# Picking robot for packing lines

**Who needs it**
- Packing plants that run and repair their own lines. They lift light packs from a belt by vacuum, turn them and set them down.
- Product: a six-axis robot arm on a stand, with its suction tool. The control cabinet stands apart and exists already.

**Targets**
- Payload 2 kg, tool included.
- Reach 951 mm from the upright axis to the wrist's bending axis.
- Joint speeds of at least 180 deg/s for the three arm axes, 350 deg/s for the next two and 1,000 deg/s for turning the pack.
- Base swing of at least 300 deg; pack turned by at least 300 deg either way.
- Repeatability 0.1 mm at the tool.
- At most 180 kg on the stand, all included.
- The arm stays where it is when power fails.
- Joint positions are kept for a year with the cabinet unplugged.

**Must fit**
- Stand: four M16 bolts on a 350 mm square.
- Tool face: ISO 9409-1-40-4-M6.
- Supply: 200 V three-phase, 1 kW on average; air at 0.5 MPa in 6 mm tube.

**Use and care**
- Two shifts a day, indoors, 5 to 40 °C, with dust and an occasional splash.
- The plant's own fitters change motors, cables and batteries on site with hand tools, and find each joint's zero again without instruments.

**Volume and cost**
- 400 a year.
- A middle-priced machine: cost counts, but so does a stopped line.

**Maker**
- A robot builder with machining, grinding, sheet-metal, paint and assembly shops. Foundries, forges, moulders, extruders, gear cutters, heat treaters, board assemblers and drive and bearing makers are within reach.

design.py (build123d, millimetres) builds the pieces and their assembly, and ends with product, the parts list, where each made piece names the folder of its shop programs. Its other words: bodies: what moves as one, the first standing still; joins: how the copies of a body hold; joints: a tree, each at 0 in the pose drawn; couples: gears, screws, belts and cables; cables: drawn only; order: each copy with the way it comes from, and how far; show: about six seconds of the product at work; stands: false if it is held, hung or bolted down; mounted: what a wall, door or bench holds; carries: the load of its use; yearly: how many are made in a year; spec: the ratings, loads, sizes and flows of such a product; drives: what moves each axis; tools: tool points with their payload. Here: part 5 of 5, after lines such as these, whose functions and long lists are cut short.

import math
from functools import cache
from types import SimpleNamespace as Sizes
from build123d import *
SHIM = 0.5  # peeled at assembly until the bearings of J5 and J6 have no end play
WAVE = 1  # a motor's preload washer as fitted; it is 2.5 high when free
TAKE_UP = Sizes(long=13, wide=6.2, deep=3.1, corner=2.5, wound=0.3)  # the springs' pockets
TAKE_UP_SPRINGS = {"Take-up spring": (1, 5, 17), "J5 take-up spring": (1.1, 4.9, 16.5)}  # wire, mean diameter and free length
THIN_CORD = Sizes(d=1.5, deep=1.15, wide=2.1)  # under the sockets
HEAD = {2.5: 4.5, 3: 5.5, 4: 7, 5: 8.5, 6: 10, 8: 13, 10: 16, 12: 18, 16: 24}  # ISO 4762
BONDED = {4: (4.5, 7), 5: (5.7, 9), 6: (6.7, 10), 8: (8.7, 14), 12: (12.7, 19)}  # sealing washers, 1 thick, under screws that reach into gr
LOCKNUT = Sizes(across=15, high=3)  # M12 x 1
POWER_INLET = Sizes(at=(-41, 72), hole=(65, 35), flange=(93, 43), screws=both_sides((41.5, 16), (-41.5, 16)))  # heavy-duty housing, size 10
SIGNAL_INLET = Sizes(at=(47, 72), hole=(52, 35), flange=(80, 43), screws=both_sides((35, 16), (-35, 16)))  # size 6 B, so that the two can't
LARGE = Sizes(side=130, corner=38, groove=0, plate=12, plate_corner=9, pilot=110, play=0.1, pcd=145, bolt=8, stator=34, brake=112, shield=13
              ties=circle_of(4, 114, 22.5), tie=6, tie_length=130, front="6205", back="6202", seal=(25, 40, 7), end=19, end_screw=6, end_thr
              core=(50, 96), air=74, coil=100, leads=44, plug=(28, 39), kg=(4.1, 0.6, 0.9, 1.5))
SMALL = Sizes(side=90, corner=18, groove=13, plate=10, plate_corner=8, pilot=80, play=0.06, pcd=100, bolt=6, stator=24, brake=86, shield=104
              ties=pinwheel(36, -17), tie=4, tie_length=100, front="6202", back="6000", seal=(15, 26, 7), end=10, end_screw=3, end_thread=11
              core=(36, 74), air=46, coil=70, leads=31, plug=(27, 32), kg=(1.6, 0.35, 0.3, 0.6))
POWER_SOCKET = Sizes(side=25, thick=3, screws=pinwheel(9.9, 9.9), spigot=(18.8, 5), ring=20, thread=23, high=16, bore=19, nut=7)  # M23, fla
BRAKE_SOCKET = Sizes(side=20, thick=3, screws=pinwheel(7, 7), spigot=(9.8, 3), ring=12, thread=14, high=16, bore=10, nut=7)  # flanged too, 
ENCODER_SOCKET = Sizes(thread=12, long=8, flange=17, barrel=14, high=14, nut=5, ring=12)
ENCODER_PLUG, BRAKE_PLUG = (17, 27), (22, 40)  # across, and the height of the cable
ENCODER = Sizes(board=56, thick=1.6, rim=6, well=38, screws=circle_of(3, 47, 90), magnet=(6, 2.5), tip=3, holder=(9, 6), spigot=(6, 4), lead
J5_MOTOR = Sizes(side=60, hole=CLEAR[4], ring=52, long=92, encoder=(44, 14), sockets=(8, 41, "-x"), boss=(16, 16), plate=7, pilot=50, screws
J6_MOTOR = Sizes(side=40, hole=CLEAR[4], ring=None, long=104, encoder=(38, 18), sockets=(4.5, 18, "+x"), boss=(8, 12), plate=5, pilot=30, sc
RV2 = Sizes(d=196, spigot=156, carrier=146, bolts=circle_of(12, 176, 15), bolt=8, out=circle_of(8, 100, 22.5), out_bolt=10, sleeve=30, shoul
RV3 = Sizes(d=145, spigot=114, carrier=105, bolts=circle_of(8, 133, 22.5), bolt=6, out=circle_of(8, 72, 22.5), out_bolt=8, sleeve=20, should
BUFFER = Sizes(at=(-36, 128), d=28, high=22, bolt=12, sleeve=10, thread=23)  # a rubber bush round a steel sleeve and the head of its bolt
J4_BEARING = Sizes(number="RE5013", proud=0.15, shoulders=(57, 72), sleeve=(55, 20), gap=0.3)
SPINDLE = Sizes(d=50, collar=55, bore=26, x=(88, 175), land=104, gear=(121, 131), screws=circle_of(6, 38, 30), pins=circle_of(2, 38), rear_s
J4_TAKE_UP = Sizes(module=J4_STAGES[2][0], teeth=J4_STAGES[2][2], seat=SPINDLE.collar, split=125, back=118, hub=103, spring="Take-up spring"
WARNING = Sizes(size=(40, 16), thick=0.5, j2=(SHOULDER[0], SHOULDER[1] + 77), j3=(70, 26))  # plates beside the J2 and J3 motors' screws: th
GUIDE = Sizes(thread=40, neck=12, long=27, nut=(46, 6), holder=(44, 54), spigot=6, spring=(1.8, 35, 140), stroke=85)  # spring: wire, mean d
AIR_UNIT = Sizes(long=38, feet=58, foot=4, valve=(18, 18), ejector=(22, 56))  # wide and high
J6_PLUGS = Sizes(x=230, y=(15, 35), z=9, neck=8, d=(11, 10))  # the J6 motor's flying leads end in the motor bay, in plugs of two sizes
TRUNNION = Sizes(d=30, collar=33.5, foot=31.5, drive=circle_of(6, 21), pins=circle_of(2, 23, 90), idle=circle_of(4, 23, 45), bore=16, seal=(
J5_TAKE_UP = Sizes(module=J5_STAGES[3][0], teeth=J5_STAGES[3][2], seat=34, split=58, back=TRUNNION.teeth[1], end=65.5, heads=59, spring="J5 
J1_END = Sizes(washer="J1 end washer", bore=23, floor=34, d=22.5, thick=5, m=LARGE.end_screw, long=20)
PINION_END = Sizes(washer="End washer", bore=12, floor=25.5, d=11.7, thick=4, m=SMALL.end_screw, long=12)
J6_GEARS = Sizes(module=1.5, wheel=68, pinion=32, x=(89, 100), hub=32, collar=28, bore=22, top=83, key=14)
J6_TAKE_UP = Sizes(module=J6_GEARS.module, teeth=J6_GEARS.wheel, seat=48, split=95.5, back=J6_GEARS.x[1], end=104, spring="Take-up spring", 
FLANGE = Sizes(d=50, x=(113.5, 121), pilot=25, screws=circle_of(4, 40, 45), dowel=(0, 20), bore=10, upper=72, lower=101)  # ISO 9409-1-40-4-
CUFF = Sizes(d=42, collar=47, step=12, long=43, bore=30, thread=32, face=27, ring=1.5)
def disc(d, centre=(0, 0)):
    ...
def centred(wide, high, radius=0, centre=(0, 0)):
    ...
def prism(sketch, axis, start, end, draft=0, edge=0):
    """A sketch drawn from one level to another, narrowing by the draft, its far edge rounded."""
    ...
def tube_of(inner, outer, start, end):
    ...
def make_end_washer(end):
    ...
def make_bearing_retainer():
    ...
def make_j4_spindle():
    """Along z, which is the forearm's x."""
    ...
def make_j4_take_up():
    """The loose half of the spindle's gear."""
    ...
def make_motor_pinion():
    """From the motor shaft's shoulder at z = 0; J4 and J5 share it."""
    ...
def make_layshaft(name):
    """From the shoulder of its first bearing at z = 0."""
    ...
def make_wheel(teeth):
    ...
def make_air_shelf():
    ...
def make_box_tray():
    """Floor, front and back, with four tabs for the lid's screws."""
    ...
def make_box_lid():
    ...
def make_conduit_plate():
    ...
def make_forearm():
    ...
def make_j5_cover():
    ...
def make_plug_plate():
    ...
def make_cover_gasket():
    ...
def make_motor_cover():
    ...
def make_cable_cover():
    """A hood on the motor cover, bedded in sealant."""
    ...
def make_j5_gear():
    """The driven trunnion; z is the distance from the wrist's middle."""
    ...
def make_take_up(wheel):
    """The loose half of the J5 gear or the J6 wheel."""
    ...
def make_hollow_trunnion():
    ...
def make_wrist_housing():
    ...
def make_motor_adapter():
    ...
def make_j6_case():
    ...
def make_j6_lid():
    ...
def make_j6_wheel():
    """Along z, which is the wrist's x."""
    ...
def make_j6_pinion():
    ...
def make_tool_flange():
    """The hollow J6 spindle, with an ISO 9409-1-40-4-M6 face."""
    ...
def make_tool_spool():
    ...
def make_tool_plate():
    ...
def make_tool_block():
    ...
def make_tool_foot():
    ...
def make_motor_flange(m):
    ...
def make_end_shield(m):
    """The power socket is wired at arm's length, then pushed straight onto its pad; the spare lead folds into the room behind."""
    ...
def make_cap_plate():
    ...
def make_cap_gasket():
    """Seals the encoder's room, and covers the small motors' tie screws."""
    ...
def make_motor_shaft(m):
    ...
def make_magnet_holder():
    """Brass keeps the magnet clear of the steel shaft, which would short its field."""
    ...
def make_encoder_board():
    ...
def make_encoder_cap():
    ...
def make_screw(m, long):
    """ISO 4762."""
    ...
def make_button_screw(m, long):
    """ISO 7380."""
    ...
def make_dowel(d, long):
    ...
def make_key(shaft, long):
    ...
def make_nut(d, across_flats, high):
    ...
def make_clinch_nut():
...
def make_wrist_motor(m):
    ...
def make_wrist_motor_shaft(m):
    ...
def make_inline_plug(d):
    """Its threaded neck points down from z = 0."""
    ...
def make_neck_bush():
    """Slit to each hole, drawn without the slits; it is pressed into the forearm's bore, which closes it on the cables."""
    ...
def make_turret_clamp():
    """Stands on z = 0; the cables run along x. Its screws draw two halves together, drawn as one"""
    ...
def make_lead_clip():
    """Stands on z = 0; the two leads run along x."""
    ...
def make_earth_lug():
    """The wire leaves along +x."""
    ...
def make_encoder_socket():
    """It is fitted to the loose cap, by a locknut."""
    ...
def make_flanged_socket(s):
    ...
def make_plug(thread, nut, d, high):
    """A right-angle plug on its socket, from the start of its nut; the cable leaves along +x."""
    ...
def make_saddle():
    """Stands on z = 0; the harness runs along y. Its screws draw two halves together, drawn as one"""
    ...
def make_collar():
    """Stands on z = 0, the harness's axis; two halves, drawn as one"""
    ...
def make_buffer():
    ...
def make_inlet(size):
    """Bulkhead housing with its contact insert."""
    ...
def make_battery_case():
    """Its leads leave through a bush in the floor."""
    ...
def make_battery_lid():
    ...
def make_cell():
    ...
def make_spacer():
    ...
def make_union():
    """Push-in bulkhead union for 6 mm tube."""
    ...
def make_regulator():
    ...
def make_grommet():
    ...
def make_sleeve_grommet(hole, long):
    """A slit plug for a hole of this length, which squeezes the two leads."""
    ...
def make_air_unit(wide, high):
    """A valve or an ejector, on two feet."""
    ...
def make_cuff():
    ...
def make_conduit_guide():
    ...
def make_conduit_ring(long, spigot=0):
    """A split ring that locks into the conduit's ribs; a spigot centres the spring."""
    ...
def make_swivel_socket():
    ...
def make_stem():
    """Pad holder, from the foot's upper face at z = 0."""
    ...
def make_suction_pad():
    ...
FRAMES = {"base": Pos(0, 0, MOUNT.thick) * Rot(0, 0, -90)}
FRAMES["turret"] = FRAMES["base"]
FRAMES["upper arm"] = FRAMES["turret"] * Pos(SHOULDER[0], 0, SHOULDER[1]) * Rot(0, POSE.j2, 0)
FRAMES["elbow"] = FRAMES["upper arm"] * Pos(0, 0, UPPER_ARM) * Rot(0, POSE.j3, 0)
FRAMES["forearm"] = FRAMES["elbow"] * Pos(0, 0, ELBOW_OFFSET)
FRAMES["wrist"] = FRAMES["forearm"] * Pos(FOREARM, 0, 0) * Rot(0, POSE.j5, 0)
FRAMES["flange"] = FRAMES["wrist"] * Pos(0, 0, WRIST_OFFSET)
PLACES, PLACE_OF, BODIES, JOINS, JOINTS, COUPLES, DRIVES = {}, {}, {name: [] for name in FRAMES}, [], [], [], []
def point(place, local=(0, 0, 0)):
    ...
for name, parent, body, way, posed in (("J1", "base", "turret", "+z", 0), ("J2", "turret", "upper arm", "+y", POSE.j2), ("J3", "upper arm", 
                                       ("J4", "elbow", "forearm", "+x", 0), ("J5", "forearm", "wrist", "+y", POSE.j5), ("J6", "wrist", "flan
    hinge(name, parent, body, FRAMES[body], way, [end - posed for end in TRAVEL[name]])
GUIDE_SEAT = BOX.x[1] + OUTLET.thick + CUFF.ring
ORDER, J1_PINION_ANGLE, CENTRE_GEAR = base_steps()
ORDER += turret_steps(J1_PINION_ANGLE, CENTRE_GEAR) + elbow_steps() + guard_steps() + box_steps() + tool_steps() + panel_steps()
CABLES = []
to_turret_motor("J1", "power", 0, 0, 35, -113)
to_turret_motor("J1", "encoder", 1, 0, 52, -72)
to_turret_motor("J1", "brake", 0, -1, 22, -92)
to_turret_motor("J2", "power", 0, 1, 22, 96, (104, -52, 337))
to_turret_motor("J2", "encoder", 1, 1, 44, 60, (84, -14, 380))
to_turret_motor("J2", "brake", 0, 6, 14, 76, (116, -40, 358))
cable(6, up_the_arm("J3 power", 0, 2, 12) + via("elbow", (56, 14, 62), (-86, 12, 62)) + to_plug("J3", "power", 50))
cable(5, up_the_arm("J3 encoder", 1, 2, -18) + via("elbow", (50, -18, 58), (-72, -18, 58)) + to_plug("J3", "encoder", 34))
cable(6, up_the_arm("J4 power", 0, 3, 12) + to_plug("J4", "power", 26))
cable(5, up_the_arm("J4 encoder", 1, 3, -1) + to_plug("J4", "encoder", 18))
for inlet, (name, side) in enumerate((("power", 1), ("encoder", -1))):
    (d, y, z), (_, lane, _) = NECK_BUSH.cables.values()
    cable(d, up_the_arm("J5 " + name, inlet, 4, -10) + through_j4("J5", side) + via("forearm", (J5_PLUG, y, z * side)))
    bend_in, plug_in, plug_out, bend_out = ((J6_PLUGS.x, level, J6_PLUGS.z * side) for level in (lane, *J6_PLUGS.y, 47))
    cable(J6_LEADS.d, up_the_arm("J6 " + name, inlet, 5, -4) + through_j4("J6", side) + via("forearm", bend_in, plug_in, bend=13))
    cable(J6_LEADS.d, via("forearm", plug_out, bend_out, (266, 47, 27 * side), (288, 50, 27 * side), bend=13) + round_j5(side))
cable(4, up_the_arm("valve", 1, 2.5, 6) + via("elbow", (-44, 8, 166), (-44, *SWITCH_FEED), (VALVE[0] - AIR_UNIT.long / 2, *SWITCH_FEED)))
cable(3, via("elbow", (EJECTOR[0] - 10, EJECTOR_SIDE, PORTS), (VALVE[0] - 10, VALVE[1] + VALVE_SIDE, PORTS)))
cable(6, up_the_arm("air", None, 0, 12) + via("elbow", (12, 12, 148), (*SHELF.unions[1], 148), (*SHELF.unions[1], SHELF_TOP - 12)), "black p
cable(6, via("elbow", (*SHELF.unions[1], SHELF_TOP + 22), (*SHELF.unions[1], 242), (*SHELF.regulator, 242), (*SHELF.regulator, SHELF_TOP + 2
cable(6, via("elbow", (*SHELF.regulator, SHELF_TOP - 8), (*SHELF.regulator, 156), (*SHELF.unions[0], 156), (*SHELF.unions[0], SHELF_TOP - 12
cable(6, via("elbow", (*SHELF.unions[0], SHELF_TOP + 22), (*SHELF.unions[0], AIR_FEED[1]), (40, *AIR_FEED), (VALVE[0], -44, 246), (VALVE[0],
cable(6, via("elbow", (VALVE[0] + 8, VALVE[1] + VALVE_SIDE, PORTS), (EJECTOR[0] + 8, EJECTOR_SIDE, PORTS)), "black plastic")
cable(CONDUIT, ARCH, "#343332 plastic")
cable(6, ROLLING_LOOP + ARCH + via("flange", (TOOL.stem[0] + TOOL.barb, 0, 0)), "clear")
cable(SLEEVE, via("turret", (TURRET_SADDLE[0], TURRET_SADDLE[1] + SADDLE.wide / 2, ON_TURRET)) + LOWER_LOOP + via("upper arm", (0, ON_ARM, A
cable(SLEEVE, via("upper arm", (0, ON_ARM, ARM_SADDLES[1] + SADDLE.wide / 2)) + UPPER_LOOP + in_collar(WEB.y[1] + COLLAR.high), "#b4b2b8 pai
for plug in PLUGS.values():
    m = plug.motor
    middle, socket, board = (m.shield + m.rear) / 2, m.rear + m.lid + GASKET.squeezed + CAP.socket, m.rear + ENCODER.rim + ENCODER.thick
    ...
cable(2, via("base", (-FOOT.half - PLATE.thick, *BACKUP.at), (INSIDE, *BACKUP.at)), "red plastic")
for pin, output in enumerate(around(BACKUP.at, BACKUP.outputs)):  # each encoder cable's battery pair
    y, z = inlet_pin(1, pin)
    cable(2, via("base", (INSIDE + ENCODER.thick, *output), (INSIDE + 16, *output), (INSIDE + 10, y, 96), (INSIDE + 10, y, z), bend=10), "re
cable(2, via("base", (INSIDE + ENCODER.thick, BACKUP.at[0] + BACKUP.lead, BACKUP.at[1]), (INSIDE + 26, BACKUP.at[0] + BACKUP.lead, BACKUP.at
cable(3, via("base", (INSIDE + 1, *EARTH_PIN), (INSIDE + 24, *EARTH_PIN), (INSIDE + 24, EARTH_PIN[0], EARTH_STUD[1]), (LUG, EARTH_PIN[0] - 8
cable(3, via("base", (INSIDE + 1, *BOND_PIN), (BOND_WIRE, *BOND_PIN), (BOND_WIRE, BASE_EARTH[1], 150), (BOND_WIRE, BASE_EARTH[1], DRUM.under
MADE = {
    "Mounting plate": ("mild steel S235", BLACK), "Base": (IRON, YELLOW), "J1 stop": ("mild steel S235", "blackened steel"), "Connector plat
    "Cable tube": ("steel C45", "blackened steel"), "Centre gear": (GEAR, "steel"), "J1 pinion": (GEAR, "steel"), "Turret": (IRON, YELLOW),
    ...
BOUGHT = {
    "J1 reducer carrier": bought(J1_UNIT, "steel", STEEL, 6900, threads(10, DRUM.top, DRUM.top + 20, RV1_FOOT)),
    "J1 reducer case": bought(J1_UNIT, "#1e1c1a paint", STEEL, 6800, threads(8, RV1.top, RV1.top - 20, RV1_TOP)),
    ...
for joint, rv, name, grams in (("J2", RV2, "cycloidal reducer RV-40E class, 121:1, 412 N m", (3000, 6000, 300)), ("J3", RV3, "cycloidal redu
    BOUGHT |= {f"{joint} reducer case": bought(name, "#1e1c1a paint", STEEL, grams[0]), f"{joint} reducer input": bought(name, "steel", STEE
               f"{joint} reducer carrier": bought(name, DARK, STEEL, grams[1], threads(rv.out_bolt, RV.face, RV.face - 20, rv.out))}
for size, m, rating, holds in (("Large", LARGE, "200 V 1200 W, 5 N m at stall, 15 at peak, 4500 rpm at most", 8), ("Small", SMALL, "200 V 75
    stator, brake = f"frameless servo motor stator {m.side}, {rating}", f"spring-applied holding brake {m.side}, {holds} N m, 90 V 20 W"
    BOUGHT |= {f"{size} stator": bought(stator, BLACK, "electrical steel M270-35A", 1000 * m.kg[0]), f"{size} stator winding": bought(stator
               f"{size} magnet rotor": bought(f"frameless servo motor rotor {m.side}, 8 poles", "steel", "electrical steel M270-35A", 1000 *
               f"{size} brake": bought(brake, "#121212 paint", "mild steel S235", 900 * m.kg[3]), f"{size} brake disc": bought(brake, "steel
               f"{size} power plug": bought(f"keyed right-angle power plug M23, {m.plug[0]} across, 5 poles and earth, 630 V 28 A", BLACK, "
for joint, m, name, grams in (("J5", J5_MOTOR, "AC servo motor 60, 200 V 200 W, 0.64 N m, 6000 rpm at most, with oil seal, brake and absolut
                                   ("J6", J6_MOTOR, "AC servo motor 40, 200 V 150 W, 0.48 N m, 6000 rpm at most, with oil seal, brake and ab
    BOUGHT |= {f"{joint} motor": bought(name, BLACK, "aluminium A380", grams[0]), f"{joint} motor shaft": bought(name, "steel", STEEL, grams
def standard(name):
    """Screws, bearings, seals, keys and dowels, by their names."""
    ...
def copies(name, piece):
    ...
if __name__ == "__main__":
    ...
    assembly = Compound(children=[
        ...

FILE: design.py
        *copies("Bearing retainer", make_bearing_retainer()),  # Bearing retainer
        *copies("J4 spindle", make_j4_spindle()),  # J4 spindle
        *copies("Motor pinion", make_motor_pinion()),  # Motor pinion
        *copies("J4 first layshaft", make_layshaft("J4 first layshaft")),  # J4 first layshaft
        *copies("J4 second layshaft", make_layshaft("J4 second layshaft")),  # J4 second layshaft
        *copies("J5 layshaft", make_layshaft("J5 layshaft")),  # J5 layshaft
        *copies("J5 last layshaft", make_layshaft("J5 last layshaft")),  # J5 last layshaft
        *copies("Wheel 69", make_wheel(69)),  # Wheel 69
        *copies("Wheel 70", make_wheel(70)),  # Wheel 70
        *copies("Wheel 45", make_wheel(45)),  # Wheel 45
        *copies("Wheel 54", make_wheel(54)),  # Wheel 54
        *copies("Wheel 64", make_wheel(64)),  # Wheel 64
        *copies("Air shelf", make_air_shelf()),  # Air shelf
        *copies("Box tray", make_box_tray()),  # Box tray
        *copies("Box lid", make_box_lid()),  # Box lid
        *copies("Conduit plate", make_conduit_plate()),  # Conduit plate
        *copies("Forearm", make_forearm()),  # Forearm
        *copies("J5 gear cover", make_j5_cover()),  # J5 gear cover
        *copies("Motor cover", make_motor_cover()),  # Motor cover
        *copies("Cable cover", make_cable_cover()),  # Cable cover
        *copies("J5 output gear", make_j5_gear()),  # J5 output gear
        *copies("Hollow trunnion", make_hollow_trunnion()),  # Hollow trunnion
        *copies("Wrist housing", make_wrist_housing()),  # Wrist housing
        *copies("Motor adapter", make_motor_adapter()),  # Motor adapter
        *copies("J6 gear case", make_j6_case()),  # J6 gear case
        *copies("J6 gear lid", make_j6_lid()),  # J6 gear lid
        *copies("J6 wheel", make_j6_wheel()),  # J6 wheel
        *copies("J6 pinion", make_j6_pinion()),  # J6 pinion
        *copies("Tool flange", make_tool_flange()),  # Tool flange
        *copies("Tool spool", make_tool_spool()),  # Tool spool
        *copies("Tool plate", make_tool_plate()),  # Tool plate
        *copies("Tool block", make_tool_block()),  # Tool block
        *copies("Tool foot", make_tool_foot()),  # Tool foot
        *copies("Large motor flange", make_motor_flange(LARGE)),  # Large motor flange
        *copies("Large end shield", make_end_shield(LARGE)),  # Large end shield
        *copies("Large motor shaft", make_motor_shaft(LARGE)),  # Large motor shaft
        *copies("Small motor flange", make_motor_flange(SMALL)),  # Small motor flange
        *copies("Small end shield", make_end_shield(SMALL)),  # Small end shield
        *copies("Small motor shaft", make_motor_shaft(SMALL)),  # Small motor shaft
        *copies("Cap plate", make_cap_plate()),  # Cap plate
        *copies("Encoder board", make_encoder_board()),  # Encoder board
        *copies("Encoder cap", make_encoder_cap()),  # Encoder cap
        *copies("Magnet holder", make_magnet_holder()),  # Magnet holder
        *copies("J4 take-up gear", make_j4_take_up()),  # J4 take-up gear
        *copies("J5 take-up gear", make_take_up(J5_TAKE_UP)),  # J5 take-up gear
        *copies("J6 take-up gear", make_take_up(J6_TAKE_UP)),  # J6 take-up gear
        *copies("Cover gasket", make_cover_gasket()),  # Cover gasket
        *copies("Cap gasket", make_cap_gasket()),  # Cap gasket
        *copies("J1 end washer", make_end_washer(J1_END)),  # J1 end washer
        *copies("End washer", make_end_washer(PINION_END)),  # End washer
        *copies("Plug plate", make_plug_plate()),  # Plug plate
        *copies("Warning plate", prism(centred(*WARNING.size, 2), "z", 0, WARNING.thick)),  # Warning plate
        *copies("J1 reducer carrier", make_j1_carrier()),  # J1 reducer carrier
        *copies("J1 reducer case", make_j1_case()),  # J1 reducer case
        *copies("J1 reducer input", make_j1_input()),  # J1 reducer input
        *copies("J6 reducer case", make_strain_case()),  # J6 reducer case
        *copies("J6 reducer wave generator", make_wave_generator()),  # J6 reducer wave generator
        *copies("J6 reducer output", make_strain_output()),  # J6 reducer output
        *copies("Encoder magnet", prism(disc(ENCODER.magnet[0]), "z", 0, ENCODER.magnet[1])),  # Encoder magnet
        *copies("Clinch nut", make_clinch_nut()),  # Clinch nut
        *copies("Thin nut M8x1", make_nut(8, 13, 4)),  # Thin nut M8x1
        *copies("Locknut", make_nut(12, LOCKNUT.across, LOCKNUT.high)),  # Locknut
        *copies("Circlip", make_circlip(J6_GEARS.bore)),  # Circlip
        *copies("Circlip 34", make_circlip(J5_TAKE_UP.seat)),  # Circlip 34
        *copies("Circlip 48", make_circlip(J6_TAKE_UP.seat)),  # Circlip 48
        *copies("Circlip 55", make_circlip(J4_TAKE_UP.seat)),  # Circlip 55
        *copies("Take-up spring", make_spring(TAKE_UP_SPRINGS["Take-up spring"], TAKE_UP.long - TAKE_UP.wound)),  # Take-up spring
        *copies("J5 take-up spring", make_spring(TAKE_UP_SPRINGS["J5 take-up spring"], TAKE_UP.long - TAKE_UP.wound)),  # J5 take-up spring
        *copies("Seal sleeve", tube_of(SPINDLE.d, J4_BEARING.sleeve[0], 0, J4_BEARING.sleeve[1])),  # Seal sleeve
        *copies("Earth lug", make_earth_lug()),  # Earth lug
        *copies("In-line plug", make_inline_plug(J6_PLUGS.d[0])),  # In-line plug
        *copies("In-line signal plug", make_inline_plug(J6_PLUGS.d[1])),  # In-line signal plug
        *copies("Lead clip", make_lead_clip()),  # Lead clip
        *copies("Neck bush", make_neck_bush()),  # Neck bush
        *copies("Turret clamp", make_turret_clamp()),  # Turret clamp
        *copies("Sealing washer M4", tube_of(*BONDED[4], 0, 1)),  # Sealing washer M4
        *copies("Sealing washer M5", tube_of(*BONDED[5], 0, 1)),  # Sealing washer M5
        *copies("Sealing washer M6", tube_of(*BONDED[6], 0, 1)),  # Sealing washer M6
        *copies("Sealing washer M8", tube_of(*BONDED[8], 0, 1)),  # Sealing washer M8
        *copies("Sealing washer M12", tube_of(*BONDED[12], 0, 1)),  # Sealing washer M12
        *copies("Shim 6806", make_backing_ring("6806", SHIM)),  # Shim 6806
        *copies("Shim 6804", make_backing_ring("6804", SHIM)),  # Shim 6804
        *copies("Wave washer 6202", make_backing_ring("6202", WAVE)),  # Wave washer 6202
        *copies("Wave washer 6000", make_backing_ring("6000", WAVE)),  # Wave washer 6000
        *copies("Power socket", make_flanged_socket(POWER_SOCKET)),  # Power socket
        *copies("Encoder socket", make_encoder_socket()),  # Encoder socket
        *copies("Encoder plug", make_plug(ENCODER_SOCKET.barrel, ENCODER_SOCKET.nut, *ENCODER_PLUG)),  # Encoder plug
        *copies("Brake socket", make_flanged_socket(BRAKE_SOCKET)),  # Brake socket
        *copies("Brake plug", make_plug(BRAKE_SOCKET.thread, BRAKE_SOCKET.nut, *BRAKE_PLUG)),  # Brake plug
        *copies("Harness saddle", make_saddle()),  # Harness saddle
        *copies("Harness collar", make_collar()),  # Harness collar
        *copies("J2 buffer", make_buffer()),  # J2 buffer
        *copies("J3 buffer", make_buffer()),  # J3 buffer
        *copies("Buffer sleeve", tube_of(BUFFER.bolt + 0.5, HEAD[BUFFER.bolt], 0, BUFFER.sleeve)),  # Buffer sleeve
        *copies("Power inlet", make_inlet(POWER_INLET)),  # Power inlet
        *copies("Cable inlet", make_inlet(SIGNAL_INLET)),  # Cable inlet
        *copies("Battery case", make_battery_case()),  # Battery case
        *copies("Battery lid", make_battery_lid()),  # Battery lid
        *copies("Cell", make_cell()),  # Cell
        *copies("Board spacer", make_spacer()),  # Board spacer
        *copies("Air union", make_union()),  # Air union
        *copies("Air regulator", make_regulator()),  # Air regulator
        *copies("Grommet", make_grommet()),  # Grommet
        *copies("Sleeve grommet", make_sleeve_grommet(TRUNNION.bore, TRUNNION.end - TRUNNION.foot)),  # Sleeve grommet
        *copies("Solenoid valve", make_air_unit(*AIR_UNIT.valve)),  # Solenoid valve
        *copies("Vacuum ejector", make_air_unit(*AIR_UNIT.ejector)),  # Vacuum ejector
        *copies("Conduit cuff", make_cuff()),  # Conduit cuff
        *copies("Cuff ring", tube_of(CUFF.thread + 0.3, CUFF.collar + 1, 0, CUFF.ring)),  # Cuff ring
        *copies("Cuff nut", make_nut(GUIDE.thread, *GUIDE.nut)),  # Cuff nut
        *copies("Conduit guide", make_conduit_guide()),  # Conduit guide
        *copies("Guide ring", tube_of(GUIDE.thread + 0.3, CUFF.collar + 1, 0, CUFF.ring)),  # Guide ring
        *copies("Conduit stop", make_conduit_ring(CUFF.long - GUIDE.long)),  # Conduit stop
        *copies("Spring holder", make_conduit_ring(GUIDE.holder[1] - GUIDE.holder[0], GUIDE.spigot)),  # Spring holder
        *copies("Conduit spring", make_spring(GUIDE.spring, GUIDE_SEAT - GUIDE.neck - GUIDE.holder[1])),  # Conduit spring
        *copies("Conduit swivel", make_swivel_socket()),  # Conduit swivel
        *copies("Pad stem", make_stem()),  # Pad stem
        *copies("Suction pad", make_suction_pad()),  # Suction pad
        *copies("J2 reducer case", make_rv_case(RV2)),  # J2 reducer case
        *copies("J2 reducer input", make_rv_input(RV2)),  # J2 reducer input
        *copies("J2 reducer carrier", make_rv_carrier(RV2)),  # J2 reducer carrier
        *copies("J3 reducer case", make_rv_case(RV3)),  # J3 reducer case
        *copies("J3 reducer input", make_rv_input(RV3)),  # J3 reducer input
        *copies("J3 reducer carrier", make_rv_carrier(RV3)),  # J3 reducer carrier
        *copies("Large stator", make_stator(LARGE)),  # Large stator
        *copies("Large stator winding", make_winding(LARGE)),  # Large stator winding
        *copies("Large magnet rotor", make_magnet_rotor(LARGE)),  # Large magnet rotor
        *copies("Large brake", make_brake(LARGE)),  # Large brake
        *copies("Large brake disc", make_brake_disc(LARGE)),  # Large brake disc
        *copies("Large power plug", make_plug(POWER_SOCKET.thread, POWER_SOCKET.nut, *LARGE.plug)),  # Large power plug
        *copies("Small stator", make_stator(SMALL)),  # Small stator
        *copies("Small stator winding", make_winding(SMALL)),  # Small stator winding
        *copies("Small magnet rotor", make_magnet_rotor(SMALL)),  # Small magnet rotor
        *copies("Small brake", make_brake(SMALL)),  # Small brake
        *copies("Small brake disc", make_brake_disc(SMALL)),  # Small brake disc
        *copies("Small power plug", make_plug(POWER_SOCKET.thread, POWER_SOCKET.nut, *SMALL.plug)),  # Small power plug
        *copies("J5 motor", make_wrist_motor(J5_MOTOR)),  # J5 motor
        *copies("J5 motor shaft", make_wrist_motor_shaft(J5_MOTOR)),  # J5 motor shaft
        *copies("J6 motor", make_wrist_motor(J6_MOTOR)),  # J6 motor
        *copies("J6 motor shaft", make_wrist_motor_shaft(J6_MOTOR)),  # J6 motor shaft
        *copies("Bearing 608 inner ring", make_inner_ring("608")),  # Bearing 608 inner ring
        *copies("Bearing 608 outer ring", make_outer_ring("608")),  # Bearing 608 outer ring
        *copies("Bearing 688 inner ring", make_inner_ring("688")),  # Bearing 688 inner ring
        *copies("Bearing 688 outer ring", make_outer_ring("688")),  # Bearing 688 outer ring
        *copies("Bearing 698 inner ring", make_inner_ring("698")),  # Bearing 698 inner ring
        *copies("Bearing 698 outer ring", make_outer_ring("698")),  # Bearing 698 outer ring
        *copies("Bearing 6000 inner ring", make_inner_ring("6000")),  # Bearing 6000 inner ring
        *copies("Bearing 6000 outer ring", make_outer_ring("6000")),  # Bearing 6000 outer ring
        *copies("Bearing 6202 inner ring", make_inner_ring("6202")),  # Bearing 6202 inner ring
        *copies("Bearing 6202 outer ring", make_outer_ring("6202")),  # Bearing 6202 outer ring
        *copies("Bearing 6205 inner ring", make_inner_ring("6205")),  # Bearing 6205 inner ring
        *copies("Bearing 6205 outer ring", make_outer_ring("6205")),  # Bearing 6205 outer ring
        *copies("Bearing 6804 inner ring", make_inner_ring("6804")),  # Bearing 6804 inner ring
        *copies("Bearing 6804 outer ring", make_outer_ring("6804")),  # Bearing 6804 outer ring
        *copies("Bearing 6805 inner ring", make_inner_ring("6805")),  # Bearing 6805 inner ring
        *copies("Bearing 6805 outer ring", make_outer_ring("6805")),  # Bearing 6805 outer ring
        *copies("Bearing 6806 inner ring", make_inner_ring("6806")),  # Bearing 6806 inner ring
        *copies("Bearing 6806 outer ring", make_outer_ring("6806")),  # Bearing 6806 outer ring
        *copies("Bearing RE5013 inner ring", make_inner_ring("RE5013")),  # Bearing RE5013 inner ring
        *copies("Bearing RE5013 outer ring", make_outer_ring("RE5013")),  # Bearing RE5013 outer ring
        *copies("Button screw M3x6", make_button_screw(3, 6)),  # Button screw M3x6
        *copies("Button screw M3x10", make_button_screw(3, 10)),  # Button screw M3x10
        *copies("Button screw M4x6", make_button_screw(4, 6)),  # Button screw M4x6
        *copies("Button screw M4x8", make_button_screw(4, 8)),  # Button screw M4x8
        *copies("Button screw M6x6", make_button_screw(6, 6)),  # Button screw M6x6
        *copies("Dowel 4x10", make_dowel(4, 10)),  # Dowel 4x10
        *copies("Dowel 4x16", make_dowel(4, 16)),  # Dowel 4x16
        *copies("Dowel 5x12", make_dowel(5, 12)),  # Dowel 5x12
        *copies("Dowel 6x12", make_dowel(6, 12)),  # Dowel 6x12
        *copies("Dowel 10x24", make_dowel(10, 24)),  # Dowel 10x24
        *copies("Earth screw M5x6", make_screw(5, 6)),  # Earth screw M5x6
        *copies("Foot bolt M16x35", make_screw(16, 35)),  # Foot bolt M16x35
        *copies("Key 2x12", make_key(8, 12)),  # Key 2x12
        *copies("Key 3x10", make_key(10, 10)),  # Key 3x10
        *copies("Key 3x14", make_key(10, 14)),  # Key 3x14
        *copies("Key 4x14", make_key(22, 14)),  # Key 4x14
        *copies("Key 5x14", make_key(14, 14)),  # Key 5x14
        *copies("Key 6x22", make_key(19, 22)),  # Key 6x22
        *copies("Lip seal 15x26x7", make_lip_seal(15, 26, 7)),  # Lip seal 15x26x7
        *copies("Lip seal 25x40x7", make_lip_seal(25, 40, 7)),  # Lip seal 25x40x7
        *copies("Lip seal 28x35x4", make_lip_seal(28, 35, 4)),  # Lip seal 28x35x4
        *copies("Lip seal 30x37x4", make_lip_seal(30, 37, 4)),  # Lip seal 30x37x4
        *copies("Lip seal 50x62x5", make_lip_seal(50, 62, 5)),  # Lip seal 50x62x5
        *copies("Lip seal 50x65x8", make_lip_seal(50, 65, 8)),  # Lip seal 50x65x8
        *copies("Lip seal 55x68x8", make_lip_seal(55, 68, 8)),  # Lip seal 55x68x8
        *copies("O-ring 8x2", make_o_ring(8)),  # O-ring 8x2
        *copies("O-ring 12x1.5", make_o_ring(12, THIN_CORD)),  # O-ring 12x1.5
        *copies("O-ring 20x1.5", make_o_ring(20, THIN_CORD)),  # O-ring 20x1.5
        *copies("O-ring 40x2", make_o_ring(40)),  # O-ring 40x2
        *copies("O-ring 52x2", make_o_ring(52)),  # O-ring 52x2
        *copies("O-ring 62x2", make_o_ring(62)),  # O-ring 62x2
        *copies("O-ring 82x2", make_o_ring(82)),  # O-ring 82x2
        *copies("O-ring 98x2", make_o_ring(98)),  # O-ring 98x2
        *copies("O-ring 112x2", make_o_ring(112)),  # O-ring 112x2
        *copies("O-ring 116x2", make_o_ring(116)),  # O-ring 116x2
        *copies("O-ring 158x2", make_o_ring(158)),  # O-ring 158x2
        *copies("O-ring 172x2", make_o_ring(172)),  # O-ring 172x2
        *copies("Screw M2.5x8", make_screw(2.5, 8)),  # Screw M2.5x8
        *copies("Screw M3x8", make_screw(3, 8)),  # Screw M3x8
        *copies("Screw M3x10", make_screw(3, 10)),  # Screw M3x10
        *copies("Screw M3x12", make_screw(3, 12)),  # Screw M3x12
        *copies("Screw M3x20", make_screw(3, 20)),  # Screw M3x20
        *copies("Screw M3x25", make_screw(3, 25)),  # Screw M3x25
        *copies("Screw M4x10", make_screw(4, 10)),  # Screw M4x10
        *copies("Screw M4x12", make_screw(4, 12)),  # Screw M4x12
        *copies("Screw M4x14", make_screw(4, 14)),  # Screw M4x14
        *copies("Screw M4x16", make_screw(4, 16)),  # Screw M4x16
        *copies("Screw M4x20", make_screw(4, 20)),  # Screw M4x20
        *copies("Screw M4x30", make_screw(4, 30)),  # Screw M4x30
        *copies("Screw M4x35", make_screw(4, 35)),  # Screw M4x35
        *copies("Screw M4x100", make_screw(4, 100)),  # Screw M4x100
        *copies("Screw M5x10", make_screw(5, 10)),  # Screw M5x10
        *copies("Screw M5x12", make_screw(5, 12)),  # Screw M5x12
        *copies("Screw M5x14", make_screw(5, 14)),  # Screw M5x14
        *copies("Screw M5x16", make_screw(5, 16)),  # Screw M5x16
        *copies("Screw M5x45", make_screw(5, 45)),  # Screw M5x45
        *copies("Screw M5x100", make_screw(5, 100)),  # Screw M5x100
        *copies("Screw M6x10", make_screw(6, 10)),  # Screw M6x10
        *copies("Screw M6x12", make_screw(6, 12)),  # Screw M6x12
        *copies("Screw M6x20", make_screw(6, 20)),  # Screw M6x20
        *copies("Screw M6x25", make_screw(6, 25)),  # Screw M6x25
        *copies("Screw M6x130", make_screw(6, 130)),  # Screw M6x130
        *copies("Screw M8x12", make_screw(8, 12)),  # Screw M8x12
        *copies("Screw M8x25", make_screw(8, 25)),  # Screw M8x25
        *copies("Screw M8x30", make_screw(8, 30)),  # Screw M8x30
        *copies("Screw M8x40", make_screw(8, 40)),  # Screw M8x40
        *copies("Screw M8x45", make_screw(8, 45)),  # Screw M8x45
        *copies("Screw M10x35", make_screw(10, 35)),  # Screw M10x35
        *copies("Screw M10x40", make_screw(10, 40)),  # Screw M10x40
        *copies("Screw M12x20", make_screw(12, 20)),  # Screw M12x20
        *copies("Screw M12x30", make_screw(12, 30)),  # Screw M12x30
    ])

# rated and peak torque at the joint, N m, and its speed, degrees a second; the amplifiers hold the peaks to what the reducers, gears and bearings bear
RATINGS = {"J1": (470, 980, 200), "J2": (410, 1000, 200), "J3": (165, 400, 260), "J4": (50, 90, 400), "J5": (18, 28, 400), "J6": (6, 15, 1200)}

product = {
    "name": "Six-axis picking robot, 2 kg, 951 mm reach",
    "yearly": 400,
    "pieces": {name: {"folder": name.lower().replace(" ", "_").replace("-", "_"), "material": MADE[name][0], "finish": MADE[name][1]} if name in MADE else BOUGHT.get(name) or standard(name) for name in PLACES},
    "bodies": BODIES,
    "joins": JOINS,  # screws also take thread locker, and the joint faces of the motors, the three gear cases, the J5 gear's foot and the cable cover a flange sealant
    "joints": JOINTS,
    "couples": COUPLES,
    "drives": [{"joint": joint, "by": parts, "rated": RATINGS[joint][0], "peak": RATINGS[joint][1], "speed": RATINGS[joint][2], "brake": True} for joint, parts in sorted(DRIVES)],
    "tools": [{"on": "Tool flange-1", "at": point(FRAMES["flange"], (FLANGE.x[1], 0, 0)), "payload_kg": 2}],
    "cables": CABLES,
    "order": ORDER,  # cables are drawn in before the covers go on, and plugged last
    "carries": [{"on": ["Tool flange-1"], "newtons": 80}],  # the payload at 4 g
    "stands": False,
    "mounted": ["Mounting plate-1"],
    "show": [{"move": {"J1": -35, "J2": 14, "J3": -20, "J5": 6}, "seconds": 1}, {"move": {"J2": -10, "J3": -22, "J5": -15}, "seconds": 0.8},
             {"move": {"J1": 55, "J2": 5, "J3": -42, "J4": 45, "J5": -30, "J6": 180}, "seconds": 1.3}, {"move": {"J2": 18, "J3": -25, "J4": 0, "J5": 7, "J6": 360}, "seconds": 1},
             {"move": {"J2": -6, "J3": -14, "J5": -8}, "seconds": 0.8}, {"move": {"J1": 0, "J2": 0, "J3": 0, "J5": 0, "J6": 0}, "seconds": 1.2}],
    "spec": {"grams": 161000, "volts": 200, "watts": 1000, "mates": [["Tool flange-1", "PCD 40"]]},  # 135 kg, the suction tool with its valve box, and 25 kg of mounting plate
}
